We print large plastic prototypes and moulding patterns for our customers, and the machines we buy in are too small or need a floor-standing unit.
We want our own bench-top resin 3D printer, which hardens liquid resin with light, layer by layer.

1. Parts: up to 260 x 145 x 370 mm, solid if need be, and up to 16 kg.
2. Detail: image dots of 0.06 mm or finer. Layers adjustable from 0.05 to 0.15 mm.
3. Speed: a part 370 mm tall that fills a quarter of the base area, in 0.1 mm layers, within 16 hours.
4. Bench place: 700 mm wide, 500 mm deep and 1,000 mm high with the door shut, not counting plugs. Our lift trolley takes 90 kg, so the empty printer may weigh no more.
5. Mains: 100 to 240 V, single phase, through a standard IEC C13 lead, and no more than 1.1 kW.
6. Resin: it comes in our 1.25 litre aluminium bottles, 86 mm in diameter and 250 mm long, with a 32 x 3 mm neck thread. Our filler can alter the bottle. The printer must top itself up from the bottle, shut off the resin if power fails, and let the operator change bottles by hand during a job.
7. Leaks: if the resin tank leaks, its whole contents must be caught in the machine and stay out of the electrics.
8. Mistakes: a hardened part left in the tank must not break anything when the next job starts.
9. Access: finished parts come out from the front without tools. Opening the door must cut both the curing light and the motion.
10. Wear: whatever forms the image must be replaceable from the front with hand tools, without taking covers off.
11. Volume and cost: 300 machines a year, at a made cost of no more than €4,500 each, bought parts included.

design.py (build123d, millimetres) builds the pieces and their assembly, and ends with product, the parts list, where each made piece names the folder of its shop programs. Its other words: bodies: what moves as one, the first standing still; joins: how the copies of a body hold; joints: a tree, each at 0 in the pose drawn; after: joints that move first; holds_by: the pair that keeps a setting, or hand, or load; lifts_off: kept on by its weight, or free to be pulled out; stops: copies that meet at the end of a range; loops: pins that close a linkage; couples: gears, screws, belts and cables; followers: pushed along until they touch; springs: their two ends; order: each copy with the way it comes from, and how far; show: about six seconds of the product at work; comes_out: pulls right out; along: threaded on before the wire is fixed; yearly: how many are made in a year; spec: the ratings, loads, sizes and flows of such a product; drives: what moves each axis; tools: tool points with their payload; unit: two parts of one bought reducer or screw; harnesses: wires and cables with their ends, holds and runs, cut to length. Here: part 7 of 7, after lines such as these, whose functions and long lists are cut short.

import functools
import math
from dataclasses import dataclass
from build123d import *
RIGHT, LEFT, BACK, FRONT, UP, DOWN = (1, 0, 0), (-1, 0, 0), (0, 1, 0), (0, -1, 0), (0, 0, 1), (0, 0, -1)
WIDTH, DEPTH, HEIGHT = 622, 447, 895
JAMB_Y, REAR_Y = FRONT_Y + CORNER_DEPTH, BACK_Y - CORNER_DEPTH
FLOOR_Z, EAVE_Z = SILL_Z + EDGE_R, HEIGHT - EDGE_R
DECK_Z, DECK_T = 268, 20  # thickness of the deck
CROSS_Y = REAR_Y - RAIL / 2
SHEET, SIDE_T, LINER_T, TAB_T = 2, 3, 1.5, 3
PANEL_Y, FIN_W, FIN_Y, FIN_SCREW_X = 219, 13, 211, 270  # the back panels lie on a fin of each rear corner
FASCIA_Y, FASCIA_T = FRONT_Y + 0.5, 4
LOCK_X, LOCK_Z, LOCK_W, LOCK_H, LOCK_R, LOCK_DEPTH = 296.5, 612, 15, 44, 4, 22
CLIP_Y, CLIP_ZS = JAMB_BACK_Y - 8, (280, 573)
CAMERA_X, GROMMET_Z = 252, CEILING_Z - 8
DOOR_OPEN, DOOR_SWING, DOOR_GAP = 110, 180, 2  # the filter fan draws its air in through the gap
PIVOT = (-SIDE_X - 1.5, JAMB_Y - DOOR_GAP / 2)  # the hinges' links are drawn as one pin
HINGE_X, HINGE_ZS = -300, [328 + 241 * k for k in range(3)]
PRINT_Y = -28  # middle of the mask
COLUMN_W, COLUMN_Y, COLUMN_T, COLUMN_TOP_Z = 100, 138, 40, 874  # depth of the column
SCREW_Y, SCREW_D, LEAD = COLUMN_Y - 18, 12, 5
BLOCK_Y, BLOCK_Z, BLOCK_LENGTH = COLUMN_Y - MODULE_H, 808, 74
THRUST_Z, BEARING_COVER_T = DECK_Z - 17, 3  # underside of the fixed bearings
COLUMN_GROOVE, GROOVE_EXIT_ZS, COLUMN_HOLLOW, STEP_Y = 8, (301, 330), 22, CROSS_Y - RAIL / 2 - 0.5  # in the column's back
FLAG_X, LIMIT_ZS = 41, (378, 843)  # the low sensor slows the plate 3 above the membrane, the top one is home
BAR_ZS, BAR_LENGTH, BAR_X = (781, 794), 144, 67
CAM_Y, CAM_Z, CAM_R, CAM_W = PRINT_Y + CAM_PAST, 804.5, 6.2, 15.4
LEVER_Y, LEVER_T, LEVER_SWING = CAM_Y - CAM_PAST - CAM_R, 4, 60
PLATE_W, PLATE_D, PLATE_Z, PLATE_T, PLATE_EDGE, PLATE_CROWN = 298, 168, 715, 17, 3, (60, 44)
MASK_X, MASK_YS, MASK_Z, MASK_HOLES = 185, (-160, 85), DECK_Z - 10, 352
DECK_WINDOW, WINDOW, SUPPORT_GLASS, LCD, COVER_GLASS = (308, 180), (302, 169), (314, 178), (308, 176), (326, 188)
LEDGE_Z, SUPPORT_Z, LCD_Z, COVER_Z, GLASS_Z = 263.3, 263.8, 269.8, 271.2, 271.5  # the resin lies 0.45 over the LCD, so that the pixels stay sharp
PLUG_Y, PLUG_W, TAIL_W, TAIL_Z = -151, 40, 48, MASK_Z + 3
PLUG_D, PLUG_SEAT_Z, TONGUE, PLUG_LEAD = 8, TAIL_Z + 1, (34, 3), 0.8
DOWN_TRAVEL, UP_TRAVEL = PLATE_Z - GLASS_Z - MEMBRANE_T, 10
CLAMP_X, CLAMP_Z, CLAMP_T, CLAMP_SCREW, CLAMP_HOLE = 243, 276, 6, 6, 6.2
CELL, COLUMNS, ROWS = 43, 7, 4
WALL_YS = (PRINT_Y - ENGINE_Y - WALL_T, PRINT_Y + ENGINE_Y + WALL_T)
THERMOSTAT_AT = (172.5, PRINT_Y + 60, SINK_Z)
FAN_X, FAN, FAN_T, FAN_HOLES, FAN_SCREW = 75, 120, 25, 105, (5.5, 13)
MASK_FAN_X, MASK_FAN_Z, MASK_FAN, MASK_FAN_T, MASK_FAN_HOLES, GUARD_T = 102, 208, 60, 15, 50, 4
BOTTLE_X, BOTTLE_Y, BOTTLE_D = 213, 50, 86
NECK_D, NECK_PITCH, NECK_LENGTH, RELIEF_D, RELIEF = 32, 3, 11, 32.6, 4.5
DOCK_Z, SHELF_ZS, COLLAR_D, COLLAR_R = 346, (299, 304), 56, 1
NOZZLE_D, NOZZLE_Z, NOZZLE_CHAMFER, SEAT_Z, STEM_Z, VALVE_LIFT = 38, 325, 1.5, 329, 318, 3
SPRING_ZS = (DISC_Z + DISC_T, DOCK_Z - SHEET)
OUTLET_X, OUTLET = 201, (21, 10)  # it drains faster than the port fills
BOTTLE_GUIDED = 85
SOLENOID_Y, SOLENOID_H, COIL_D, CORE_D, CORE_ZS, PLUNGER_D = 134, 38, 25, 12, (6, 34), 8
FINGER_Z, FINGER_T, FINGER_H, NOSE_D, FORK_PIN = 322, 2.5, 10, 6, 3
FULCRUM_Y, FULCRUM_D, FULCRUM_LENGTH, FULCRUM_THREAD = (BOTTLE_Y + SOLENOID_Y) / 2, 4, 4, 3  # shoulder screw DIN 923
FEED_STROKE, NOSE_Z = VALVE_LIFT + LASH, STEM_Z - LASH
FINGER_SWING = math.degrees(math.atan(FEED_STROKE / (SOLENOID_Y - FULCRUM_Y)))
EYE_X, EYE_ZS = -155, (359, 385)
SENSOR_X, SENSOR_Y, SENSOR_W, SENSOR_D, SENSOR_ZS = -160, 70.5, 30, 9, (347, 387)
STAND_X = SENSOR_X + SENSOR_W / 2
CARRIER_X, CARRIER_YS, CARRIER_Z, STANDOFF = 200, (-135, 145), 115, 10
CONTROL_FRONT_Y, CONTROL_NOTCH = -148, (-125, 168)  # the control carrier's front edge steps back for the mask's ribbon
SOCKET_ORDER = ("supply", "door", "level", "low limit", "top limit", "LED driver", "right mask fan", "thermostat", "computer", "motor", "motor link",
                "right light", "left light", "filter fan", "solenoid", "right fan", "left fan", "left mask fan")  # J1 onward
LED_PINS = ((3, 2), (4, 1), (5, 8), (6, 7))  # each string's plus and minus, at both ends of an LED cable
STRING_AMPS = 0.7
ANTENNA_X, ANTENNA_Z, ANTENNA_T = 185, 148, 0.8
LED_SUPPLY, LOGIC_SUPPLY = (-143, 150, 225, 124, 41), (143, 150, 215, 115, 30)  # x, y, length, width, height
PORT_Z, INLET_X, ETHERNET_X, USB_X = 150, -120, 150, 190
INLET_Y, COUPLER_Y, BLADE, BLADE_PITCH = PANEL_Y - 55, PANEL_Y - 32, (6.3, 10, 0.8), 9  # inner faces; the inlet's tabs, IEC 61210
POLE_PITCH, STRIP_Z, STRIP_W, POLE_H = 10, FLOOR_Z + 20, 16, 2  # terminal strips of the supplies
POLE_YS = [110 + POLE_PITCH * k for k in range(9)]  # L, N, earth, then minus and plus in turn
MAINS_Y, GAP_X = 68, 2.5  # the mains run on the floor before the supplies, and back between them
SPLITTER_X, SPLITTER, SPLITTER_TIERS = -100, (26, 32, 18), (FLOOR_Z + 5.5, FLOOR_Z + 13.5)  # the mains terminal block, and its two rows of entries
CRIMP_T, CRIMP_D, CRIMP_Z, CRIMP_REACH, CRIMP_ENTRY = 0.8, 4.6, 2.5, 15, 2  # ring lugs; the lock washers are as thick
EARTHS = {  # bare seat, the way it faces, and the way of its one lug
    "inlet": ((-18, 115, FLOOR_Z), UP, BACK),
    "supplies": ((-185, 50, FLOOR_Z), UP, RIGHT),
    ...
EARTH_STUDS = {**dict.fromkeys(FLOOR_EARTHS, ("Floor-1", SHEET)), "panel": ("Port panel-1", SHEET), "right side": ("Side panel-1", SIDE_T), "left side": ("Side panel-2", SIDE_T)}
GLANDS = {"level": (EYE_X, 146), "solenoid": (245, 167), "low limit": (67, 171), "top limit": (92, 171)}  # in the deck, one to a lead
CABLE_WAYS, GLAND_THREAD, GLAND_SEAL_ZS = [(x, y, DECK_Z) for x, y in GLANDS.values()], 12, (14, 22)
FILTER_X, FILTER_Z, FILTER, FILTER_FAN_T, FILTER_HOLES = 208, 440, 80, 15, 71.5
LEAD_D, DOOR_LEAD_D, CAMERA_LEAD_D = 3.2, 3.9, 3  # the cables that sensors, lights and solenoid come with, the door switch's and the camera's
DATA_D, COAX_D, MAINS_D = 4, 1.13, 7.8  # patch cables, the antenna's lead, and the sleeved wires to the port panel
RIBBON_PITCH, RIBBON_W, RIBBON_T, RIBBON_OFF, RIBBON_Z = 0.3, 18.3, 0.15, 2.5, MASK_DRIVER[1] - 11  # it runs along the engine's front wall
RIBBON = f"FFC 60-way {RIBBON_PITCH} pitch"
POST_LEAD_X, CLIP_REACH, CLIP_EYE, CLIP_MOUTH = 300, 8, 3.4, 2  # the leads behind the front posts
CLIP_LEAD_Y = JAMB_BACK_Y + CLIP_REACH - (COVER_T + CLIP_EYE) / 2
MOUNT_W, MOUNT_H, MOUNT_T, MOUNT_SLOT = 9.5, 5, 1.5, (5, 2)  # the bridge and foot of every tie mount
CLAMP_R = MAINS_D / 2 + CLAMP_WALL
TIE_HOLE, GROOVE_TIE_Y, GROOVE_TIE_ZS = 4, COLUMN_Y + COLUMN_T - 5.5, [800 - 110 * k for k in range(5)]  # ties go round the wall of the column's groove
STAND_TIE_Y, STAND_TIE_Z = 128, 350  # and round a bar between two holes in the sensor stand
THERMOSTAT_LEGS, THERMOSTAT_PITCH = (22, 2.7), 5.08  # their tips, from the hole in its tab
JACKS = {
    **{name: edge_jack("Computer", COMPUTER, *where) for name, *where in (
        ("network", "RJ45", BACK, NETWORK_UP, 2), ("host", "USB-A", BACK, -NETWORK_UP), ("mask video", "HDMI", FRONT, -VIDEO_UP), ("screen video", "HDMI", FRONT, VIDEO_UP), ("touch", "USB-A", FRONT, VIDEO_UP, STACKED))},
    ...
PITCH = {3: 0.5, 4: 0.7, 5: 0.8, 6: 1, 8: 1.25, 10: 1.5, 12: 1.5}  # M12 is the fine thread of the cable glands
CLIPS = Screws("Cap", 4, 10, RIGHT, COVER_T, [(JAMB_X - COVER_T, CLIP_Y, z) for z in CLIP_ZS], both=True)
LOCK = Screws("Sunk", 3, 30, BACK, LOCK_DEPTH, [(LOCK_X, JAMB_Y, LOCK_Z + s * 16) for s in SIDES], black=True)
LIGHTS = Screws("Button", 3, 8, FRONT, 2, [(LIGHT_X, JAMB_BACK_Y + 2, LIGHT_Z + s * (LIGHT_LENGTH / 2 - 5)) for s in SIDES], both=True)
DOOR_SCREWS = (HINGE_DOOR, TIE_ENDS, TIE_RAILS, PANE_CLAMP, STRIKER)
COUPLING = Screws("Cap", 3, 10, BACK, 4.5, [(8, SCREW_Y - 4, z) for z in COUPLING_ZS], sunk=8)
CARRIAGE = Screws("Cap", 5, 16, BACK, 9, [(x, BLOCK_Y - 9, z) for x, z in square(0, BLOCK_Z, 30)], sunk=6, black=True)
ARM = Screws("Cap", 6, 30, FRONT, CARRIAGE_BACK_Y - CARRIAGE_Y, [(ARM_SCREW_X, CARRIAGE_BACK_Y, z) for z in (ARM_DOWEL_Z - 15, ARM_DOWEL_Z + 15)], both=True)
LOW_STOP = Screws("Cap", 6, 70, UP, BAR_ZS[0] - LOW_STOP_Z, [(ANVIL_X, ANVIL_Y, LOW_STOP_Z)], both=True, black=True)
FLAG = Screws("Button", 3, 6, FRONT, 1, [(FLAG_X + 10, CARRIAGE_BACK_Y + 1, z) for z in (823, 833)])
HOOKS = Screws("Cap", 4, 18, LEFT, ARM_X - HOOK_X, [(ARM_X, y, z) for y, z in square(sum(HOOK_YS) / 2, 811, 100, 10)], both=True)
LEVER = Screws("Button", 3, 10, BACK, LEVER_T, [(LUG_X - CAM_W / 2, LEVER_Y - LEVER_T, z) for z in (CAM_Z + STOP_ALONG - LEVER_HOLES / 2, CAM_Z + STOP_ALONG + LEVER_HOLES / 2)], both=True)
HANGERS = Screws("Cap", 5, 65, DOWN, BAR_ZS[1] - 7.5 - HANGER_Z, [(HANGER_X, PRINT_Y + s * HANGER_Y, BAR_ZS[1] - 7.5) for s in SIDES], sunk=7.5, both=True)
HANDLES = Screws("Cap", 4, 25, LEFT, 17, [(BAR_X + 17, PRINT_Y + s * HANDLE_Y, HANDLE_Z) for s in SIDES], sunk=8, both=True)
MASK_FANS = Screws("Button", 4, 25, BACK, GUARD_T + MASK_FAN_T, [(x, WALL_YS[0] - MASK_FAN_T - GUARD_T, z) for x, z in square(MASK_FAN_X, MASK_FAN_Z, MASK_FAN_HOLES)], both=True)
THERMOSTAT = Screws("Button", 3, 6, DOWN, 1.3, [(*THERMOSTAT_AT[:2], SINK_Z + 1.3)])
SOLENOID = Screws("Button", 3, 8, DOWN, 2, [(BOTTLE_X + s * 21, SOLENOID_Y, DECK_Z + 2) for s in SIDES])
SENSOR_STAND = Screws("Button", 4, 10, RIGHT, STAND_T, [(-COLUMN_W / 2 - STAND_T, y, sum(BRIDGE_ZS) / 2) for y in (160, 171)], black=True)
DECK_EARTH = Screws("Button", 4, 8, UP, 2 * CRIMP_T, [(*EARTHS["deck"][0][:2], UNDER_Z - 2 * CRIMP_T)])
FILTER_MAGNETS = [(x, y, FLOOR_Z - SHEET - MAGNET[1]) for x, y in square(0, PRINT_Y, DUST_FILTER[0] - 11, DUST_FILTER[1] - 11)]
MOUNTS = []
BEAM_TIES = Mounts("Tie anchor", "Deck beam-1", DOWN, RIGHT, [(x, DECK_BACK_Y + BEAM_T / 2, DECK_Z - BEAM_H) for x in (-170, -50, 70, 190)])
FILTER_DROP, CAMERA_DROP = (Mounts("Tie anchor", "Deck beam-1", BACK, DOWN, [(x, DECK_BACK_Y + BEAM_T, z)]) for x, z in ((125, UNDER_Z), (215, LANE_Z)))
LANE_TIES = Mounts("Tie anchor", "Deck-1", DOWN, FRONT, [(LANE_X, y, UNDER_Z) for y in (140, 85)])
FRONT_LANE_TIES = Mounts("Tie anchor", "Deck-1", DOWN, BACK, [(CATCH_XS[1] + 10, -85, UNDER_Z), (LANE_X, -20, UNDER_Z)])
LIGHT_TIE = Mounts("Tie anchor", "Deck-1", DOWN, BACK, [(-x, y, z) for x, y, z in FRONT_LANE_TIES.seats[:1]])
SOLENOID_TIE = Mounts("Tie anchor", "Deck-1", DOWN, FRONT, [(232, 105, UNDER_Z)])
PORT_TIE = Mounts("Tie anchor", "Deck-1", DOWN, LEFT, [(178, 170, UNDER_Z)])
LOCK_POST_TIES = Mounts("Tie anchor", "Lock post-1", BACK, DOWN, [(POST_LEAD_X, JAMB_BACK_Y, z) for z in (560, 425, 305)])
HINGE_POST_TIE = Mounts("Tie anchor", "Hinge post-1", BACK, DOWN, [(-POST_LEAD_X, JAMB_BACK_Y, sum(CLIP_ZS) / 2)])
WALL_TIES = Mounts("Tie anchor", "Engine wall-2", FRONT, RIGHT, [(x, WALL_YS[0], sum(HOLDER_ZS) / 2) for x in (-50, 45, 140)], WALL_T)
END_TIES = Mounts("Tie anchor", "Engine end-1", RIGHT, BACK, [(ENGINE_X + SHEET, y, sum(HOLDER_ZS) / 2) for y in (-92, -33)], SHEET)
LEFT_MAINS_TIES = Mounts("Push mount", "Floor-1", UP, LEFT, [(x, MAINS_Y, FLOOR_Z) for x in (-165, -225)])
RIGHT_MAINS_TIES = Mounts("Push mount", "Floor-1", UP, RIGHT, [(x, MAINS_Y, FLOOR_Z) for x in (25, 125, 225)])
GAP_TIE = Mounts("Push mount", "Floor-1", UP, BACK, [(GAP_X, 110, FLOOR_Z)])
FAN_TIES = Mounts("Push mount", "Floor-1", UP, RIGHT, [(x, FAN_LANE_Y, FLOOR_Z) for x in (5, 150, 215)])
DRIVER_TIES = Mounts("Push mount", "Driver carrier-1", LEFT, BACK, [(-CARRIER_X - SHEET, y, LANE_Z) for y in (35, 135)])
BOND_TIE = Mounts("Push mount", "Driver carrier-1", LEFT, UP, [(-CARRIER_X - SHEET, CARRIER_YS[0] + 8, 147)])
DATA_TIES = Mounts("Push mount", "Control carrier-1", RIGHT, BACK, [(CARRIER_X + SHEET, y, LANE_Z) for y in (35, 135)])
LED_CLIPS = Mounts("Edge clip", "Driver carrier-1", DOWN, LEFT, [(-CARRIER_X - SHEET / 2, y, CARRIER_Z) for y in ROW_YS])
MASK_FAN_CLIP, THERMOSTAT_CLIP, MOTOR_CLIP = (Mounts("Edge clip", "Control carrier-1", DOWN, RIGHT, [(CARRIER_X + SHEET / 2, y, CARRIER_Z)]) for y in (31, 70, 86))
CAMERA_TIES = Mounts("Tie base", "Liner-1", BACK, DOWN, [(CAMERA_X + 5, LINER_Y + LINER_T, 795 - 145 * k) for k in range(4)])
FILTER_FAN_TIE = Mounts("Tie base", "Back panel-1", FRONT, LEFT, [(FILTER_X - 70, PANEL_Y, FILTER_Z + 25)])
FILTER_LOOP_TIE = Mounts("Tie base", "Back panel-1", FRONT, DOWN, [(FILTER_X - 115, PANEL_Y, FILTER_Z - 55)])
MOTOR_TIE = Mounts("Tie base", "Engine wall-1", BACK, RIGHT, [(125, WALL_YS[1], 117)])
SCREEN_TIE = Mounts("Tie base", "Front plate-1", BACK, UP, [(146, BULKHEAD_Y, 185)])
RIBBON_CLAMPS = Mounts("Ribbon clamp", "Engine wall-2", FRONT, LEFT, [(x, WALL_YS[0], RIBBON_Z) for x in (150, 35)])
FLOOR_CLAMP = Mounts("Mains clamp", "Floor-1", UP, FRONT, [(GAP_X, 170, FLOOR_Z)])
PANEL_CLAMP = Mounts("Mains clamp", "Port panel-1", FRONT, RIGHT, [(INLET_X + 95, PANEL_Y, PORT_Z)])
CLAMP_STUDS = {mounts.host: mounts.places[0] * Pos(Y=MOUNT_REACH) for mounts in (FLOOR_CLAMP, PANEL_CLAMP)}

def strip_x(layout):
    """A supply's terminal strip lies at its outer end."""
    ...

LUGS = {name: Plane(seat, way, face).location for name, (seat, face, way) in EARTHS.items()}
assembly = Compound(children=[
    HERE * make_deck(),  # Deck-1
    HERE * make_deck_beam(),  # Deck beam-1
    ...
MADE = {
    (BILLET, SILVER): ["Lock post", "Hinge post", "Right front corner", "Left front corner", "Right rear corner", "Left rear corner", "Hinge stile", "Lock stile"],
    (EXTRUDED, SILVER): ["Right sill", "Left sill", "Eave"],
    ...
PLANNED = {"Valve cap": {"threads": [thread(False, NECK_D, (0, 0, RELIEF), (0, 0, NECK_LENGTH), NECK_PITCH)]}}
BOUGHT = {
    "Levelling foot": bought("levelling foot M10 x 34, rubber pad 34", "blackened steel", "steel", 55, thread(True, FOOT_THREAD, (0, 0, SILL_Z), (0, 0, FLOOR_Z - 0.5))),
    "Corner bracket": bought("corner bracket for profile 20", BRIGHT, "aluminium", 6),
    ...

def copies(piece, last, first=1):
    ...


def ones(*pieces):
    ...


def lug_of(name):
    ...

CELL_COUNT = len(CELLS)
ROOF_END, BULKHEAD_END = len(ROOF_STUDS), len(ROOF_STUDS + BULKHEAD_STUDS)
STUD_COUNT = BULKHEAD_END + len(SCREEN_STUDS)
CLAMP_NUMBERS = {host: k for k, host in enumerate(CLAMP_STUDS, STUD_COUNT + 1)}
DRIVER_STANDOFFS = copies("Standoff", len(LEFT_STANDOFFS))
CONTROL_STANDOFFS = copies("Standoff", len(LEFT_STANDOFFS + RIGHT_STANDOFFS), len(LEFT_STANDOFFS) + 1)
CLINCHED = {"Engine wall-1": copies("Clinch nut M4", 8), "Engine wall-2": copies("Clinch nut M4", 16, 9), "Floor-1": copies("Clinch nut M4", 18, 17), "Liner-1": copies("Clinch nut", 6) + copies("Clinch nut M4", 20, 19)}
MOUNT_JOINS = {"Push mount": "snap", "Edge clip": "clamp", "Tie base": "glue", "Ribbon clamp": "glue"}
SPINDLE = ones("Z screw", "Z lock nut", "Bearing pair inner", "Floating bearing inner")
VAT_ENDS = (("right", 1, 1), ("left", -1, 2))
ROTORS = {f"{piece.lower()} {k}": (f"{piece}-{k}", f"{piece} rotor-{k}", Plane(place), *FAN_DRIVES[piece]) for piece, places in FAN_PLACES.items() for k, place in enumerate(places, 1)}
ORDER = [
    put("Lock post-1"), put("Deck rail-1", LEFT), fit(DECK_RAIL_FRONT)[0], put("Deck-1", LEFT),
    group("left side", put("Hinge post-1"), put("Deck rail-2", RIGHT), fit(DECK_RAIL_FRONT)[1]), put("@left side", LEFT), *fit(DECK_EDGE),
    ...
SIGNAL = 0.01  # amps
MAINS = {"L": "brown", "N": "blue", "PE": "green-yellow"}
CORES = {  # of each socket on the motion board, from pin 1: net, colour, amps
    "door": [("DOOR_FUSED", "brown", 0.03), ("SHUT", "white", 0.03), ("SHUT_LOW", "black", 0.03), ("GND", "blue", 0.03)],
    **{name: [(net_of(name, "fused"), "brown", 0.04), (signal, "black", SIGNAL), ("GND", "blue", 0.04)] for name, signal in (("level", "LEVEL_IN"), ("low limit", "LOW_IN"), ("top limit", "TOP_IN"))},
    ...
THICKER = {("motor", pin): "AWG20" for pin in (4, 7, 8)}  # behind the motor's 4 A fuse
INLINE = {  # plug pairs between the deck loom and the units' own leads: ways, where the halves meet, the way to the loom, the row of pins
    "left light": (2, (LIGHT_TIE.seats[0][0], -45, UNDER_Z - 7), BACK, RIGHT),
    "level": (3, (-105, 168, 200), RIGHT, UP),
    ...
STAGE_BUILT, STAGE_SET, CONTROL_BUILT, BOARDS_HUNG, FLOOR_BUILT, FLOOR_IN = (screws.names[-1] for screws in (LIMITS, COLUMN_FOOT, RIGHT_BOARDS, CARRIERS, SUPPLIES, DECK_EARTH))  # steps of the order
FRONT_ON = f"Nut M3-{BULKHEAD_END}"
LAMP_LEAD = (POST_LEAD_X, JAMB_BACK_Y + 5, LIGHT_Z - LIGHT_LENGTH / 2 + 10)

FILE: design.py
TAIL_ENDS = ((0, PRINT_Y - LCD[1] / 2, (LCD_Z + COVER_Z) / 2), (0, PLUG_Y + PLUG_D / 2, (MASK_Z + TAIL_Z) / 2))

def spot(point):
    return [round(v, 2) for v in point]


def terminal(on, by, at, out, **more):
    return {"on": on, "by": by, "at": spot(at), "out": out, **more}


def connector(board, number, **more):
    return {"board": board, "ref": f"J{number}", **more}


def sockets(*names, **more):
    """Ends on the motion board."""
    return {name: connector("Motion board-1", SOCKET_ORDER.index(name) + 1, keyed=f"marker sleeve {name}, on a branch cut to length for its socket", **more) for name in names}


def plugs(*names, **more):
    """Ends in the sockets of bought units."""
    return {name: terminal(f"{jack.unit}-1", jack.plug, jack.at, jack.out, row=jack.row, **more) for name, jack in JACKS.items() if name in names}


def lugs(*names):
    """Ends on earth points."""
    studs = {name: f"Earth stud-{k}" for k, name in enumerate(EARTH_STUDS, 1)} | {"deck": DECK_EARTH.names[0]}
    return {name: terminal(studs[name], "ring M4", (LUGS[name] * Pos(CRIMP_REACH, 0, CRIMP_Z)).position, way, row=face, drawn=lug_of(name)) for name, (_, face, way) in EARTHS.items() if name in names}


def in_block(side, tier, poles=MAINS):
    """Ferrules in one row of the mains block's entries."""
    pins = {pole: [SPLITTER_X + side * SPLITTER[0] / 2, MAINS_Y + (1 - k) * POLE_PITCH, SPLITTER_TIERS[tier]] for k, pole in enumerate(MAINS) if pole in poles}
    return terminal("Mains block-1", "ferrule", sum(map(Vector, pins.values()), Vector()) / len(pins), (side, 0, 0), pins=pins)


def on_strip(unit, layout, *poles):
    """Insulated forks under a supply's screws."""
    pins = {pole: [strip_x(layout), y, STRIP_Z] for pole, y in zip((*MAINS, "minus", "plus"), POLE_YS) if pole in poles}
    return terminal(unit, "fork M4", sum(map(Vector, pins.values()), Vector()) / len(pins), RIGHT if layout[0] > 0 else LEFT, row=UP, pins=pins, after=FLOOR_IN)


def loom_plugs():
    return {f"{name} plug": {"by": f"JST SM {ways}", "at": at, "out": way, "row": row, "mates": f"{name.capitalize()}.plug"} for name, (ways, at, way, row) in INLINE.items()}


def lead_plug(name, **more):
    """The other half of a plug pair, on the unit's lead."""
    half = loom_plugs()[f"{name} plug"]
    return half | {"out": [-v for v in half["out"]], "mates": f"Deck loom.{name} plug", **more}


def held(name, mounts, height, **more):
    """Holds in a row of clamps, numbered from 1."""
    return {f"{name} {k}": {"by": copy, "at": spot((place * Pos(Z=height)).position), "along": mounts.along, **more} for k, (copy, place) in enumerate(zip(mounts.names, mounts.places), 1)}


def tied(name, mounts, *bundles, aside=0, **more):
    """Ties on a row of mounts, numbered from 1, round bundles of these diameters; the last holds for the rest."""
    return {f"{name} {k}": {"tie": copy, "at": spot((place * Pos(0, aside, MOUNT_H + bundles[:k][-1] / 2)).position), "along": mounts.along, **more} for k, (copy, place) in enumerate(zip(mounts.names, mounts.places), 1)}


def gland(name, **more):
    return {"gland": {"by": f"Cable gland-{list(GLANDS).index(name) + 1}", "at": [*GLANDS[name], DECK_Z + sum(GLAND_SEAL_ZS) / 2], "along": DOWN, **more}}


def wires(socket, start, end, size="AWG24"):
    """The single wires of a socket on the motion board, pin to pin."""
    return [[net, f"{start}.{pin}", f"{end}.{pin}", f"{THICKER.get((socket, pin), size)} {colour}", amps] for pin, (net, colour, amps) in enumerate(CORES[socket], 1)]


def cable(socket, start, end, d=LEAD_D, kind="PUR cable"):
    """The same as the cores of a sheathed cable."""
    cores = [[net, str(pin), str(pin), colour, amps] for pin, (net, colour, amps) in enumerate(CORES[socket], 1)]
    return {"kind": f"{len(cores)}x0.14 {kind}", "d": d, "from": start, "to": end, "cores": cores}


def patch(kind, start, end, d=DATA_D, **more):
    return {"kind": kind, "d": d, "from": start, "to": end, **more}


def mains_wire(pole, start, end, amps=0):
    return [pole, start, end, f"1.5 mm2 {MAINS[pole]}"] + [amps] * (pole != "PE")


def run(*via, **more):
    """Ends and holds in turn. A number is the free length to the next; without one it lies straight. A triple is a point that the fitter leads it through, measured from the end or hold before."""
    return {"via": via, **more}


def harness(name, after, ends, holds, runs, **conductors):
    stations = ends | holds

    def in_full(via):
        for before, stop in zip((None, *via), via):
            if isinstance(stop, str):
                if isinstance(before, str):
                    yield math.ceil(2 * math.dist(stations[before]["at"], stations[stop]["at"])) / 2
                last = stations[stop]
            yield spot(Vector(last["at"]) + stop) if isinstance(stop, tuple) else stop

    return {"name": name, "after": after, "ends": ends, "holds": holds, "runs": [way | {"via": list(in_full(way["via"]))} for way in runs], **conductors}


# Mains 100 to 240 V, 9.5 A at most: C14 inlet, 10 A fuse in the live core, two-pole switch; sleeved wires of 1.5 mm2 go to the terminal block on the floor, and from there to each supply.
# Earth: one lug to a stud. The inlet has a stud of its own in the bare floor; a second one bonds the block's earth pole, and through it both supplies and the port panel.
#   Deck and side panels each have a wire from the floor. Sills, rear posts and rear corners are bonded by screws in bare threads.
# 36 V, 16 A: LED supply to LED driver (41 A terminal, 15 A 58 V fuse); sixteen strings of 0.7 A leave by eight silicone wires to each LED board, pin to pin.
# 24 V, 6 A: logic supply to motion board (12 A terminal, 7.5 A fuse). From there, one plug each: Z motor (3 A on a 4 A fuse; brake, logic supply, step, direction, alarm), and, each on a
#   resettable fuse, solenoid (0.5 A), two engine fans, two mask fans, filter fan, two light bars, level sensor, two limit sensors and the door switch.
#   Each of the door switch's two channels holds a force-guided relay. Their contacts in series feed the motor, its brake and the LED driver's enable; the controller starts nothing if they disagree.
#   A screened cable to the Z motor carries its RS-485 link: the controller sets the drive's torque limits over it, reads torque and position 100 times a second, and stops the lift if no answer comes.
#   The feed valve opens for 10 s at a time and shuts as soon as the vat reads full; 72 ml raise the level by 1. Three doses running without a rise mean an empty bottle or a leak, and stop the feed until the user answers.
#   The thermostat on the heat sink lies in the LED driver's enable too.
# 5 V, 4 A: motion board to computer, with the serial link. From the computer's current-limited outlets: a video cable and a USB lead (1 A, touch) to the touchscreen, a video cable and
#   a 5 V lead (0.6 A) to the mask driver, whose ribbon drives the LCD, and one cable each to camera, antenna and both ports.
# No wire crosses a joint. The long free loops let port panel, back panel and side panels be drawn off by a hand's breadth before they are unplugged.
HARNESSES = [
    # Mains and earth
    harness("Mains in", FLOOR_BUILT,
            {"block": in_block(1, 1), "tabs": terminal("Mains inlet-1", "flag 6.3", (INLET_X, INLET_Y - BLADE[1] + 3, PORT_Z), RIGHT, row=DOWN, pitch=BLADE_PITCH), **lugs("inlet", "panel")},
            {**tied("gap", GAP_TIE, 6.8), **held("floor", FLOOR_CLAMP, CLAMP_R), **held("back", PANEL_CLAMP, CLAMP_R)},
            [run("block", 112, (62, 0, 1), "gap 1", "floor 1", 265, (5, 28, 20), (50, 10, 60), (75, 25, 90), (40, 42, 100), "back 1", 135, (-30, -20, 0), (-50, -60, 0), "tabs", cover="sleeve"),
             run("inlet", 48, "floor 1"), run("back 1", 120, "panel")],
            wires=[mains_wire("L", "tabs.1", "block.L", 9.5), mains_wire("N", "tabs.2", "block.N", 9.5), mains_wire("PE", "tabs.3", "inlet.1"), mains_wire("PE", "block.PE", "panel.1")]),
    harness("LED supply mains", FLOOR_BUILT, {"block": in_block(-1, 0), "strip": on_strip("LED supply-1", LED_SUPPLY, *MAINS)}, tied("floor", LEFT_MAINS_TIES, 6.8),
            [run("block", 48, "floor 1", "floor 2", 125, (-45, 5, 3), (-62, 30, 10), "strip", cover="sleeve")], wires=[mains_wire(pole, f"block.{pole}", f"strip.{pole}", 7.1) for pole in MAINS]),
    harness("Logic supply mains", FLOOR_BUILT, {"block": in_block(1, 0), "strip": on_strip("Logic supply-1", LOGIC_SUPPLY, *MAINS)}, tied("floor", RIGHT_MAINS_TIES, 6.8),
            [run("block", 108, "floor 1", "floor 2", "floor 3", 120, (42, 5, 3), (58, 30, 10), "strip", cover="sleeve")], wires=[mains_wire(pole, f"block.{pole}", f"strip.{pole}", 2.4) for pole in MAINS]),
    harness("Supply earth", FLOOR_BUILT, {"block": in_block(-1, 1, ["PE"]), **lugs("supplies")}, {}, [run("block", 54, "supplies")], wires=[mains_wire("PE", "block.PE", "supplies.1")]),
    harness("Deck earth", FLOOR_IN, lugs("deck foot", "deck"), tied("carrier", BOND_TIE, 3), [run("deck foot", 108, "carrier 1", 107, "deck")], wires=[mains_wire("PE", "deck foot.1", "deck.1")]),
    *[harness(f"{end.title()} panel earth", FLOOR_IN, lugs(f"{end} foot", f"{end} side"), {},  # led round the vents
              [run(f"{end} foot", 250, (s * 25, 0, 3), (s * 30, 0, 112), (s * 55, 70, 112), f"{end} side", dressed=True)], wires=[mains_wire("PE", f"{end} foot.1", f"{end} side.1")]) for end, s, _ in VAT_ENDS],
    # 36 V and 24 V
    *[harness(name, FLOOR_IN, {"strip": on_strip(unit, layout, "minus", "plus"), "board": board}, {}, [run("strip", length, (s * 30, -8, 22), (s * 25, -30, 58), "board")],
              wires=[["GND", "strip.minus", "board.1", f"{size} black", amps], ["SUPPLY", "strip.plus", "board.2", f"{size} red", amps]])
      for name, s, unit, layout, board, size, amps, length in (("36 V", -1, "LED supply-1", LED_SUPPLY, connector("LED driver-1", 1), "4 mm2", 16, 122),
                                                               ("24 V", 1, "Logic supply-1", LOGIC_SUPPLY, connector("Motion board-1", 1, by="pluggable 7.5 2"), "1.5 mm2", 6, 120))],
    # Light engine and mask
    *[harness(f"LED row {row}", BOARDS_HUNG, {"driver": connector("LED driver-1", row + 1, keyed="all four have one pin-out, and each is tied under its own socket"), "row": connector(f"LED board-{row}", 1)},
              {"edge": clip}, [run("row", 20, "edge", 65, (-35, 0, 10), "driver")],
              wires=[[f"{pole}{len(LED_PINS) * (row - 1) + k}>{'ABCD'[k]}{node}", f"driver.{pin}", f"row.{pin}", f"AWG24 silicone {colour}", STRING_AMPS]
                     for k, pins in enumerate(LED_PINS) for pin, pole, node, colour in zip(pins, "AK", (0, COLUMNS), ("red", "black"))])
      for row, clip in enumerate(tied("edge", LED_CLIPS, 4.6).values(), 1)],
    harness("Thermostat", THERMOSTAT.names[0],  # each leg in shrink tube
            {"legs": terminal("Thermostat-1", "solder", Vector(THERMOSTAT_AT) + (0, *THERMOSTAT_LEGS), BACK, row=RIGHT, pitch=THERMOSTAT_PITCH), **sockets("thermostat", after=BOARDS_HUNG)},
            tied("edge", THERMOSTAT_CLIP, 2, after=BOARDS_HUNG), [run("legs", 38, "edge 1", 55, (30, -2, 10), "thermostat", cover="twisted")], wires=wires("thermostat", "thermostat", "legs", "AWG24 PTFE")),
    harness("Mask fans", MASK_FANS.names[-1],
            {**{end: terminal(f"Mask fan-{k}", "lead", (s * MASK_FAN_X + 15, WALL_YS[0] - 5, MASK_FAN_Z - MASK_FAN / 2), DOWN) for end, s, k in VAT_ENDS}, **sockets("right mask fan", "left mask fan", after=BOARDS_HUNG)},
            {**tied("wall", WALL_TIES, 2, 2, 2.4), **tied("end", END_TIES, 3), **tied("edge", MASK_FAN_CLIP, 3, after=BOARDS_HUNG)},
            [run("left", 44, "wall 1", "wall 2", "wall 3"), run("right", 30, "wall 3"), run("wall 3", 70, (30, -1, 0), "end 1", "end 2", 108, (8, 50, -25), (15, 64, -52), "edge 1", cover="braid"),
             *[run("edge 1", 55, (30, -4 * s, 10), f"{end} mask fan") for end, s, _ in VAT_ENDS]],
            wires=[wire for end, *_ in VAT_ENDS for wire in wires(f"{end} mask fan", f"{end} mask fan", end, "AWG26")]),
    harness("Engine fans", FLOOR_BUILT,
            {**{end: terminal(f"Engine fan-{k}", "lead", (s * FAN_X + 40, PRINT_Y + FAN / 2, FLOOR_Z + FAN_T - 5), BACK) for end, s, k in VAT_ENDS}, **sockets("right fan", "left fan", after=FLOOR_IN)},
            tied("floor", FAN_TIES, 2.8, 3.4),
            [run("left", 52, "floor 1", "floor 2", "floor 3", 102, (22, 0, 25), (22, 3, 68), "left fan"), run("right", 48, "floor 2"), run("floor 3", 112, (22, -12, 25), (22, -34, 68), "right fan")],
            wires=[wire for end, *_ in VAT_ENDS for wire in wires(f"{end} fan", f"{end} fan", end)]),
    harness("Mask ribbon", BOARDS_HUNG, plugs("driver ribbon", "mask ribbon", pitch=RIBBON_PITCH), held("wall", RIBBON_CLAMPS, RIBBON_OFF, row=UP),
            [run("driver ribbon", 68, (0, -6, 0), "wall 1", "wall 2", 148, (-35, 0, 0), (-35, 0, 14), (-35, -22.5, 40), "mask ribbon", dressed=True)],
            cables=[{"kind": RIBBON, "from": "driver ribbon", "to": "mask ribbon"}]),
    harness("Mask tail", "Mask plug-1", {"panel": terminal("LCD-1", "lead", TAIL_ENDS[0], FRONT, row=RIGHT), "plug": terminal("Mask plug-1", "solder", TAIL_ENDS[1], BACK, row=RIGHT)}, {},
            [run("panel", 40, (0, -2.4, 0), (0, -2.4, TAIL_ENDS[1][2] - TAIL_ENDS[0][2]), "plug", dressed=True)], cables=[{"kind": RIBBON, "from": "panel", "to": "plug"}]),
    # Z stage
    harness("Motor", BOARDS_HUNG, {**plugs("drive", "drive link"), **sockets("motor", "motor link")}, {**tied("wall", MOTOR_TIE, 7.4), **tied("edge", MOTOR_CLIP, 7.4)},
            [run("drive", 96, "wall 1", 78, "edge 1", 118, (35, 2, 15), (48, 15, 50), "motor", cover="braid"), run("drive link", 112, "wall 1"), run("edge 1", 112, (25, 2, 1), (48, 19, 8), "motor link")],
            wires=wires("motor", "motor", "drive"), cables=[cable("motor link", "motor link", "drive link", 3.6, "twisted screened cable")]),
    harness("Top limit", STAGE_BUILT, {"sensor": terminal("Limit sensor-2", "lead", (FLAG_X, COLUMN_Y, LIMIT_ZS[1]), BACK), "plug": lead_plug("top limit", fitted_in_place=True, after=BOARDS_HUNG)},
            {**{f"groove {k}": {"tie": "Column-1", "at": [FLAG_X + (COLUMN_GROOVE - LEAD_D) / 2, GROOVE_TIE_Y + 3.5, z], "along": DOWN} for k, z in enumerate(GROOVE_TIE_ZS, 1)}, **gland("top limit", after=STAGE_SET)},
            [run("sensor", 77, (0, 25, 1), (1, 38, -12), "groove 1", "groove 2", "groove 3", "groove 4", "groove 5", 106, (0, 0, -28), (14, 0, -42), (38, -3, -45), "gland", 105, (0, 0, -60), "plug")],
            cables=[cable("top limit", "sensor", "plug")]),
    harness("Low limit", STAGE_BUILT, {"sensor": terminal("Limit sensor-1", "lead", (FLAG_X, COLUMN_Y, LIMIT_ZS[0]), BACK), "plug": lead_plug("low limit", fitted_in_place=True, after=BOARDS_HUNG)},
            gland("low limit", after=STAGE_SET), [run("sensor", 136, (0, 25, 1), (-2, 39, -13), (-2, 36, -52), (10, 35, -68), "gland", 118, (0, 0, -70), "plug")], cables=[cable("low limit", "sensor", "plug")]),
    # From the motion board along the beam
    harness("Deck loom", BOARDS_HUNG, {**sockets("LED driver", *INLINE), "enable": connector("LED driver-1", ROWS + 2), **loom_plugs()},
            {**tied("carrier", DRIVER_TIES, 3.4, 4), **tied("beam", BEAM_TIES, 5, 5, 5, 7), **tied("lane", LANE_TIES, 7, 4), **tied("drop", FILTER_DROP, 3.4)},
            [run("left light plug", 95, "carrier 1", "carrier 2", 92, (2, 35, -22), "beam 1", "beam 2", "beam 3", "beam 4", 115, (40, -4, -1), (62, -22, 18), "lane 1", "lane 2", cover="braid"),
             run("carrier 2", 85, (-10, -28, -8), (-24, -28, -35), "enable", cover="twisted"), run("level plug", 55, "beam 2"), run("low limit plug", 78, "beam 4"), run("top limit plug", 61, "beam 4"),
             run("filter fan plug", 30, "drop 1", 105, (8, 0, -42), (35, -8, -50), "beam 4", cover="braid"),
             *[run(tie, length, (-8, -ahead, -20), name) for tie, length, ahead, name in (
                 ("lane 1", 56, 20, "LED driver"), ("lane 1", 66, 30, "top limit"), ("lane 1", 78, 42, "low limit"), ("lane 1", 90, 54, "level"), ("lane 2", 66, 28, "filter fan"), ("lane 2", 77, 40, "left light"))]],
            wires=wires("LED driver", "LED driver", "enable") + [wire for name in INLINE for wire in wires(name, name, f"{name} plug")]),
    # Chamber
    harness("Level", SENSOR_STAND.names[-1], {"sensor": terminal("Level sensor-1", "lead", (EYE_X, SENSOR_Y + SENSOR_D / 2, SENSOR_ZS[1] - 7), BACK), "plug": lead_plug("level", fitted_in_place=True)},
            {"stand": {"tie": "Sensor stand-1", "at": [STAND_X - LEAD_D / 2, STAND_TIE_Y, STAND_TIE_Z], "along": DOWN}, **gland("level")},
            [run("sensor", 72, "stand", 69, "gland", 118, (0, 0, -55), "plug")], cables=[cable("level", "sensor", "plug")]),
    harness("Solenoid", SOLENOID.names[-1], {"coil": terminal("Solenoid-1", "lead", (BOTTLE_X, SOLENOID_Y + COIL_D / 2, DECK_Z + 30), BACK), **sockets("solenoid", fitted_in_place=True)},
            {**gland("solenoid"), **tied("deck", SOLENOID_TIE, LEAD_D)},
            [run("coil", 80, (2, 18, 6), (18, 24, 18), "gland", 108, (0, 0, -38), (-8, -22, -52), "deck 1", 72, (10, -35, -18), "solenoid")], cables=[cable("solenoid", "coil", "solenoid")]),
    harness("Door switch", LOCK.names[-1], {"switch": terminal("Door switch-1", "lead", (LOCK_X, JAMB_Y + LOCK_DEPTH, LOCK_Z), BACK), **sockets("door", fitted_in_place=True)},
            {**tied("post", LOCK_POST_TIES, DOOR_LEAD_D, aside=2), **tied("lane", FRONT_LANE_TIES, DOOR_LEAD_D, aside=-2)},
            [run("switch", 94, (0, 22, 1), (-1, 39, -16), "post 1", "post 2", "post 3", 121, (0, 0, -55), (-18, 2, -72), "lane 1", 68, "lane 2", 68, (-4, 30, -18), "door")],
            cables=[cable("door", "switch", "door", DOOR_LEAD_D)]),
    harness("Right light", LIGHTS.names[-1], {"light": terminal("Light bar-1", "lead", LAMP_LEAD, DOWN), **sockets("right light")},
            {**tied("post", LOCK_POST_TIES, LEAD_D, aside=-2), **tied("lane", FRONT_LANE_TIES, LEAD_D, aside=2)},
            [run("light", "post 1", "post 2", "post 3", 128, (0, 0, -58), (-18, 4, -77), "lane 1", 68, "lane 2", 82, (-2, 42, -18), "right light")], cables=[cable("right light", "light", "right light")]),
    harness("Left light", CLIPS.names[-1], {"light": terminal("Light bar-2", "lead", (-POST_LEAD_X, *LAMP_LEAD[1:]), DOWN), "plug": lead_plug("left light")},
            {**{f"clip {k}": {"by": f"Cable clip-{k}", "at": [-POST_LEAD_X, CLIP_LEAD_Y, z], "along": DOWN} for k, z in enumerate(CLIP_ZS, 1)}, **tied("post", HINGE_POST_TIE, LEAD_D), **tied("deck", LIGHT_TIE, LEAD_D)},
            [run("light", "clip 2", "post 1", "clip 1", 104, (0, 0, -30), (18, 2, -48), "deck 1", 28, "plug")], cables=[cable("left light", "light", "plug")]),
    harness("Filter fan", "Filter fan-1", {"fan": terminal("Filter fan-1", "lead", (FILTER_X - FILTER / 2, PANEL_Y - 6, FILTER_FAN_TIE.seats[0][2]), LEFT), "plug": lead_plug("filter fan")},
            {**tied("panel", FILTER_FAN_TIE, 2.5), **tied("loop", FILTER_LOOP_TIE, 2.5)},
            [run("fan", "panel 1", 102, (-32, 0, -18), "loop 1", 140, (-15, -6, -30), (-20, -10, -55), (15, -10, -55), "plug", cover="sleeve")], wires=wires("filter fan", "plug", "fan", "AWG26")),
    # Computer
    harness("Computer power", CONTROL_BUILT, {**plugs("power", "serial"), **sockets("computer")}, {"fork": {"at": spot(Vector(JACKS["power"].at) + (24, 30, -8)), "along": BACK}},
            [run("power", 42, "fork"), run("serial", 60, "fork"), run("fork", 72, "computer", cover="braid")],
            wires=[["+5V", "computer.2", "power.1", "AWG18 PTFE red", 4], ["GND", "computer.4", "power.2", "AWG18 PTFE black", 4],
                   ["TX_OUT>RXD", "computer.1", "serial.1", "AWG24 white", SIGNAL], ["RX_IN>TXD", "computer.3", "serial.2", "AWG24 grey", SIGNAL]]),
    harness("Mask power", CONTROL_BUILT, plugs("mask power", "driver power"), {}, [run("mask power", 70, "driver power", cover="twisted")],
            wires=[[net, f"mask power.{pin}", f"driver power.{pin}", f"AWG24 {colour}", 0.6] for pin, net, colour in ((1, "+5V", "red"), (2, "GND", "black"))]),
    harness("Mask video", CONTROL_BUILT, plugs("mask video", "driver video"), {}, [run("mask video", 108, (0, -56, -20), "driver video")], cables=[patch("HDMI cable", "mask video", "driver video", 3.6)]),
    harness("Ports", BOARDS_HUNG, plugs("network", "host", "network port", "host port"), {**tied("carrier", DATA_TIES, 2 * DATA_D, aside=2), **tied("deck", PORT_TIE, 2 * DATA_D)},
            [run("network", 74, "carrier 1", "carrier 2", 56, (-6, 28, 4), "deck 1", 148, (-26, -10, -8), (-32, -38, -42), (-28, -35, -82), "network port"),
             run("host", 82, "carrier 1"), run("deck 1", 150, (-22, -10, -12), (-10, -38, -44), (8, -35, -82), "host port")],
            cables=[patch("Cat6 cable", "network", "network port"), patch("USB cable", "host", "host port", amps=0.5)]),
    harness("Camera", "@liner", {"eye": terminal("Camera-1", "lead", (CAMERA_X, CROSS_Y + 8, GROMMET_Z), BACK), **plugs("camera")},
            {**tied("liner", CAMERA_TIES, CAMERA_LEAD_D), **tied("drop", CAMERA_DROP, CAMERA_LEAD_D), **tied("carrier", DATA_TIES, CAMERA_LEAD_D, aside=-3.6)},
            [run("eye", 85, (0, 10, 0), (2, 23, -16), "liner 1", "liner 2", "liner 3", "liner 4", 139, "drop 1", 135, (0, 0, -30), (0, -18, -46), (-2, -38, -20), "carrier 2", "carrier 1"),
             run("camera", 145, (22, 15, 2), (15, 70, 0), "carrier 1")], cables=[patch("USB cable", "eye", "camera", CAMERA_LEAD_D, amps=0.2)]),
    harness("Touchscreen", "Screen gasket-1", {**plugs("picture", "screen"), **plugs("screen video", "touch", after=FRONT_ON)}, tied("plate", SCREEN_TIE, 2 * DATA_D),
            [run("picture", 48, "plate 1", 105, (20, 5, 28), "screen video"), run("screen", 78, "plate 1", 120, (22, 1, 26), (60, 10, 33), "touch")],
            cables=[patch("HDMI cable", "screen video", "picture"), patch("USB cable", "touch", "screen", amps=1)]),
    harness("Antenna", FRONT_ON, {"aerial": terminal("Antenna-1", "lead", (ANTENNA_X, FASCIA_Y + FASCIA_T + ANTENNA_T, ANTENNA_Z), BACK), **plugs("antenna", exit=DOWN)},
            {"tape": {"by": "tape", "on": "Control carrier-1", "at": [CARRIER_X + SHEET + COAX_D / 2, CONTROL_FRONT_Y + 8, CONTROL_NOTCH[1] + 6], "along": BACK}},
            [run("aerial", 92, "tape", 34, "antenna")], cables=[patch("coax", "aerial", "antenna", COAX_D)]),
]

product = {
    "name": "Industrial resin LCD printer",
    "yearly": 300,
    "pieces": {**{name: {"folder": name.lower().replace(" ", "_"), "material": material, "finish": finish, **PLANNED.get(name, {})} for (material, finish), names in MADE.items() for name in names}, **BOUGHT},

    "bodies": {
        "frame": ["Deck-1"],
        "door": ones("Hinge stile", "Lock stile", "Door top rail", "Door bottom rail", "Door tie", "Door top tie", "Door pane", "Lock pane clamp", "Hinge pane clamp", "Striker", "Door bumper")
        + copies("Door leaf", 3) + copies("Washer M5", 6) + [name for s in DOOR_SCREWS for name in s.names],
        "head": ones("Z block", "Carriage", "Arm", "Flag") + [name for piece in ("Hook", "Cam pivot", "Pivot collar", "Set screw", "Wave washer", "Lever stop", "Plate stop", "Arm dowel", "Stop nut") for name in copies(piece, 2)]
        + CARRIAGE.names + ARM.names + FLAG.names + HOOKS.names + LOW_STOP.names,
        "spindle": SPINDLE + ones("Coupling", "Z motor shaft") + COUPLING.names,
        "lever": ["Lever-1"] + copies("Cam", 2) + LEVER.names,
        "plate": ["Build plate-1"] + copies("Plate post", 4) + copies("Plate bar", 2) + copies("Plate handle", 2) + copies("Cam pad", 2) + copies("Cam shoe", 2) + HANGERS.names + HANDLES.names,
        **{f"{end} vat screw": [f"Vat screw-{k}"] for end, _, k in VAT_ENDS},
        **{f"{end} vat clamp": [f"Vat clamp-{k}"] for end, _, k in VAT_ENDS},
        "plunger": ["Solenoid plunger-1"],
        "finger": ["Valve finger-1"],
        "cartridge": ones("Valve cap", "Bottle", "Air valve", "Base cup", "Vent cap", "Neck gasket", "Valve spider", "Valve spring"),
        "poppet": ones("Poppet", "Valve seal"),
        **{name: [rotor] for name, (_, rotor, *_) in ROTORS.items()},
    },
    "joins": [
        *[[name, "Roof-1", "press"] for name in copies("Stud M3", ROOF_END)],
        *[[name, "Front plate-1", "press"] for name in copies("Stud M3", STUD_COUNT, ROOF_END + 1)],
        *[[f"Stud M3-{k}", host, "press"] for host, k in CLAMP_NUMBERS.items()],
        *[[nut, sheet, "press"] for sheet, nuts in CLINCHED.items() for nut in nuts],
        *[[name, "Driver carrier-1", "press"] for name in DRIVER_STANDOFFS],
        *[[name, "Control carrier-1", "press"] for name in CONTROL_STANDOFFS],
        *[[name, "Deck-1", "press"] for name in copies("Vat pin", 2)],
        *[[name, "Column-1", "press"] for name in copies("Column dowel", 2)],
        *[[name, "Arm-1", "press"] for name in copies("Lever stop", 2) + copies("Plate stop", 2) + copies("Cam pivot", 2) + copies("Arm dowel", 2)],
        *[[name, "Vat-1", "press"] for name in copies("Vat leg", 2)],
        *[[name, "Holder sleeve-1", "press"] for name in copies("Insert M4", 4)],  # knurled, and melted in with heat
        *[[f"Earth stud-{k}", sheet, "press"] for k, (sheet, _) in enumerate(EARTH_STUDS.values(), 1)],
        ["Grommet-1", "Liner-1", "snap"],
        ["Air valve-1", "Bottle-1", "snap"],
        ["Valve seal-1", "Poppet-1", "snap"],
        ["Valve spider-1", "Valve cap-1", "press"],
        ["Screen gasket-1", "Fascia-1", "press"],
        ["Coupling-1", "Z screw-1", "clamp"],
        ["Coupling-1", "Z motor shaft-1", "clamp"],
        ["Fascia-1", "Front plate-1", "glue"],  # elastic tape, which lets the acrylic grow; its thickness is left out
        ["Antenna-1", "Fascia-1", "glue"],
        ["Apron seal-1", "Apron-1", "glue"],
        *[[name, *join] for name in copies("Filter magnet", len(FILTER_MAGNETS)) for join in (("Dust filter-1", "press"), ("Floor-1", "magnet"))],
        *[["Mask tape-1", name, "glue"] for name in ones("Deck", "Mask frame")],
        *[[name, mounts.host, MOUNT_JOINS[mounts.piece]] for mounts in MOUNTS if mounts.piece in MOUNT_JOINS for name in mounts.names],
        ["Door bumper-1", "Lock stile-1", "glue"],
        ["Z buffer-1", "Z end plate-1", "glue"],
        ["Z buffer-2", "Z housing-1", "glue"],
        ["Base cup-1", "Bottle-1", "glue"],
        ["Vent cap-1", "Base cup-1", "glue"],
        *[[f"Deck seal-{k}", f"Deck rail-{k}", "glue"] for k in (1, 2)],
        *[[f"{a}-{k}", f"{b}-{k}", "glue"] for a, b in (("Cam pad", "Plate bar"), ("Cam shoe", "Cam pad")) for k in (1, 2)],
        # Silicone adhesive on the bed, clear optical tape on both faces of the LCD, a self-adhesive gasket, epoxy on the plug; none is drawn
        *[[f"{a}-1", f"{b}-1", "glue"] for a, b in (("Glass bed", "Mask frame"), ("Support glass", "Glass bed"), ("LCD", "Support glass"), ("Cover glass", "LCD"), ("Mask gasket", "Mask frame"), ("Cover glass", "Mask gasket"), ("Mask plug", "Mask frame"))],
        *[[f"Emitter-{k + 1}", f"LED board-{k // COLUMNS + 1}", "solder"] for k in range(CELL_COUNT)],
        *[[name, "Pipe plate-1", "glue"] for name in copies("Light pipe", CELL_COUNT)],  # a dab of low-index silicone, in a jig that sets their feet from the lens holder's underside
        *[[name, "Lens holder-1", "glue"] for name in copies("First lens", CELL_COUNT) + copies("Second lens", CELL_COUNT)],
        *[[name, "Baffle grid-1", "glue"] for name in copies("Output lens", CELL_COUNT)],  # in a comb that centres them on their cells
    ],
    "joints": [
        {"name": "lift", "type": "slide", "on": "frame", "moves": "head", "at": [0, SCREW_Y, BLOCK_Z], "axis": UP, "range": [-DOWN_TRAVEL, UP_TRAVEL]},
        {"name": "z screw", "type": "hinge", "on": "frame", "moves": "spindle", "at": [0, SCREW_Y, THRUST_Z], "axis": UP},
        # The magnetic catch holds the door shut; open, it swings freely to the stop inside its hinges
        {"name": "door", "type": "hinge", "on": "frame", "moves": "door", "at": [*PIVOT, HINGE_ZS[1]], "axis": DOWN, "range": [-DOOR_OPEN, DOOR_SWING - DOOR_OPEN]},
        # The wave washers hold the lever open; shut, the pads hold the cams past centre against their heels
        {"name": "plate lever", "type": "hinge", "on": "head", "moves": "lever", "at": [0, CAM_Y, CAM_Z], "axis": RIGHT, "range": [0, LEVER_SWING], "holds_by": ["Wave washer-1", "Cam-1"]},
        {"name": "plate", "type": "slide", "on": "head", "moves": "plate", "at": [0, PRINT_Y, BAR_ZS[0]], "axis": FRONT, "range": [0, BAR_LENGTH], "comes_out": True, "after": {"plate lever": LEVER_SWING}},
        # The vat counts as frame: with its clamps turned aside, it is lifted out of its sockets and drawn to the front, as in the order
        *[{"name": f"{end} vat screw", "type": "screw", "on": "frame", "moves": f"{end} vat screw", "at": [s * CLAMP_X, PRINT_Y, DECK_Z], "axis": UP, "pitch": PITCH[6], "range": [0, 12 * 360], "comes_out": True} for end, s, _ in VAT_ENDS],
        *[{"name": f"{end} vat clamp", "type": "hinge", "on": "frame", "moves": f"{end} vat clamp", "at": [s * CLAMP_X, PRINT_Y, CLAMP_Z], "axis": UP, "after": {f"{end} vat screw": 360},
           "holds_by": [f"Vat screw-{k}", f"Vat clamp-{k}"]} for end, s, k in VAT_ENDS],
        {"name": "feed", "type": "slide", "on": "frame", "moves": "plunger", "at": [BOTTLE_X, SOLENOID_Y, FINGER_Z], "axis": DOWN, "range": [0, FEED_STROKE]},
        {"name": "finger", "type": "hinge", "on": "frame", "moves": "finger", "at": [BOTTLE_X, FULCRUM_Y, FINGER_Z], "axis": LEFT, "range": [0, FINGER_SWING]},
        {"name": "cartridge", "type": "slide", "on": "frame", "moves": "cartridge", "at": [BOTTLE_X, BOTTLE_Y, DOCK_Z], "axis": UP, "range": [0, BOTTLE_GUIDED], "lifts_off": True},  # then its shoulder leaves the sleeve, and it is lifted on freely
        {"name": "poppet", "type": "slide", "on": "cartridge", "moves": "poppet", "at": [BOTTLE_X, BOTTLE_Y, SEAT_Z], "axis": UP, "range": [0, VALVE_LIFT]},
        *[{"name": name, "type": "hinge", "on": "frame", "moves": name, "at": list(inlet.origin), "axis": [round(v) for v in inlet.z_dir]} for name, (_, _, inlet, *_) in ROTORS.items()],
    ],
    "stops": [
        {"joint": "lift", "at": UP_TRAVEL, "between": ["Z block-1", "Z buffer-1"]},
        {"joint": "lift", "at": -DOWN_TRAVEL, "between": [LOW_STOP.names[0], "Deck-1"]},  # the plate then just touches the membrane; in a print the controller stops it a layer higher
        {"joint": "door", "at": -DOOR_OPEN, "between": ["Door bumper-1", "Lock post-1"]},
        {"joint": "plate lever", "at": 0, "between": ["Cam-1", "Arm-1"]},
        {"joint": "plate lever", "at": LEVER_SWING, "between": ["Lever-1", "Lever stop-1"]},
        {"joint": "plate", "at": 0, "between": ["Plate bar-1", "Plate stop-1"]},
        {"joint": "cartridge", "at": 0, "between": ["Valve cap-1", "Dock-1"]},
        {"joint": "poppet", "at": 0, "between": ["Valve seal-1", "Valve cap-1"]},
        *[{"joint": "feed", "at": at, "between": ["Solenoid plunger-1", "Solenoid-1"]} for at in (0, FEED_STROKE)],
    ],
    "loops": [{"between": ["finger", "plunger"], "type": "slot", "at": [BOTTLE_X, SOLENOID_Y, FINGER_Z], "axis": RIGHT, "along": BACK}],
    "couples": [{"follows": "z screw", "drive": "lift", "ratio": -360 / LEAD, "between": ["Z screw-1", "Z block-1"], "unit": True}],
    "followers": [{"joint": "poppet", "between": ["Poppet-1", "Valve finger-1"], "toward": -1}],
    "springs": [{"copy": "Valve spring-1", "from": ["poppet", [BOTTLE_X, BOTTLE_Y, SPRING_ZS[0]]], "to": ["cartridge", [BOTTLE_X, BOTTLE_Y, SPRING_ZS[1]]]}],
    "drives": [
        # 0.9 N m running and 1.2 N m at rest, through a lead of 5 at 90%
        {"joint": "lift", "by": ["Z motor-1", "Z motor shaft-1"], "rated": 1000, "peak": 1350, "speed": 30, "brake": True},
        {"joint": "feed", "by": ["Solenoid-1", "Solenoid plunger-1"], "rated": 20, "peak": 25, "speed": 30, "brake": False},  # on or off: it snaps down, and its spring brings it back
        *[{"joint": name, "by": [frame, rotor], "rated": torque, "peak": 1.5 * torque, "speed": turns * 360 / 60, "brake": False} for name, (frame, rotor, _, torque, turns) in ROTORS.items()],
    ],
    "tools": [{"on": "Build plate-1", "at": [0, PRINT_Y, PLATE_Z], "payload_kg": 21}],  # the whole build space in cured resin
    "harnesses": HARNESSES,
    "order": ORDER,
    "show": [
        {"move": {"door": -DOOR_OPEN}, "seconds": 1},
        {"move": {"lift": -DOWN_TRAVEL + 0.1, "feed": FEED_STROKE, **dict.fromkeys(ROTORS, 360)}, "seconds": 1.5},
        {"move": {"feed": 0}, "seconds": 0.2},
        {"light": True, "seconds": 0.5},
        {"move": {"lift": -DOWN_TRAVEL + 8}, "seconds": 0.3},
        {"move": {"lift": -DOWN_TRAVEL + 0.2}, "seconds": 0.3},
        {"move": {"lift": 0}, "seconds": 1.5},
        {"move": {"door": 0}, "seconds": 1},
        {"move": {"plate lever": LEVER_SWING}, "seconds": 0.4},
        {"move": {"plate": 55}, "seconds": 0.5},
    ],
    "spec": {
        "size": [None, None, HEIGHT],  # 622 x 447 with the door shut
        "grams": 77000,  # without resin
        "volts": 230,
        "watts": 950,
        "mates": [["Motor flange-1", "NEMA 23 mount"], ["Z motor-1", "NEMA 23 motor"], ["Cross rail-1", "slot B6"]],
        "work": [{"drive": "lift", "by": "motor", "out": "lift", "travel": DOWN_TRAVEL + UP_TRAVEL, "newtons": 570, "rated": 1000}],
        "loads": [{"on": "Build plate-1", "newtons": 510, "way": DOWN, "at": [0, PRINT_Y, PLATE_Z]}],  # peel and a full build
        "flows": [{"of": "resin", "bar": 0.03, "in": [BOTTLE_X + 8, BOTTLE_Y, DOCK_Z + NECK_LENGTH], "out": [OUTLET_X, BOTTLE_Y, SHELF_ZS[0] + 2], "open": {"feed": FEED_STROKE}, "shut": {"feed": 0}}],
    },
}
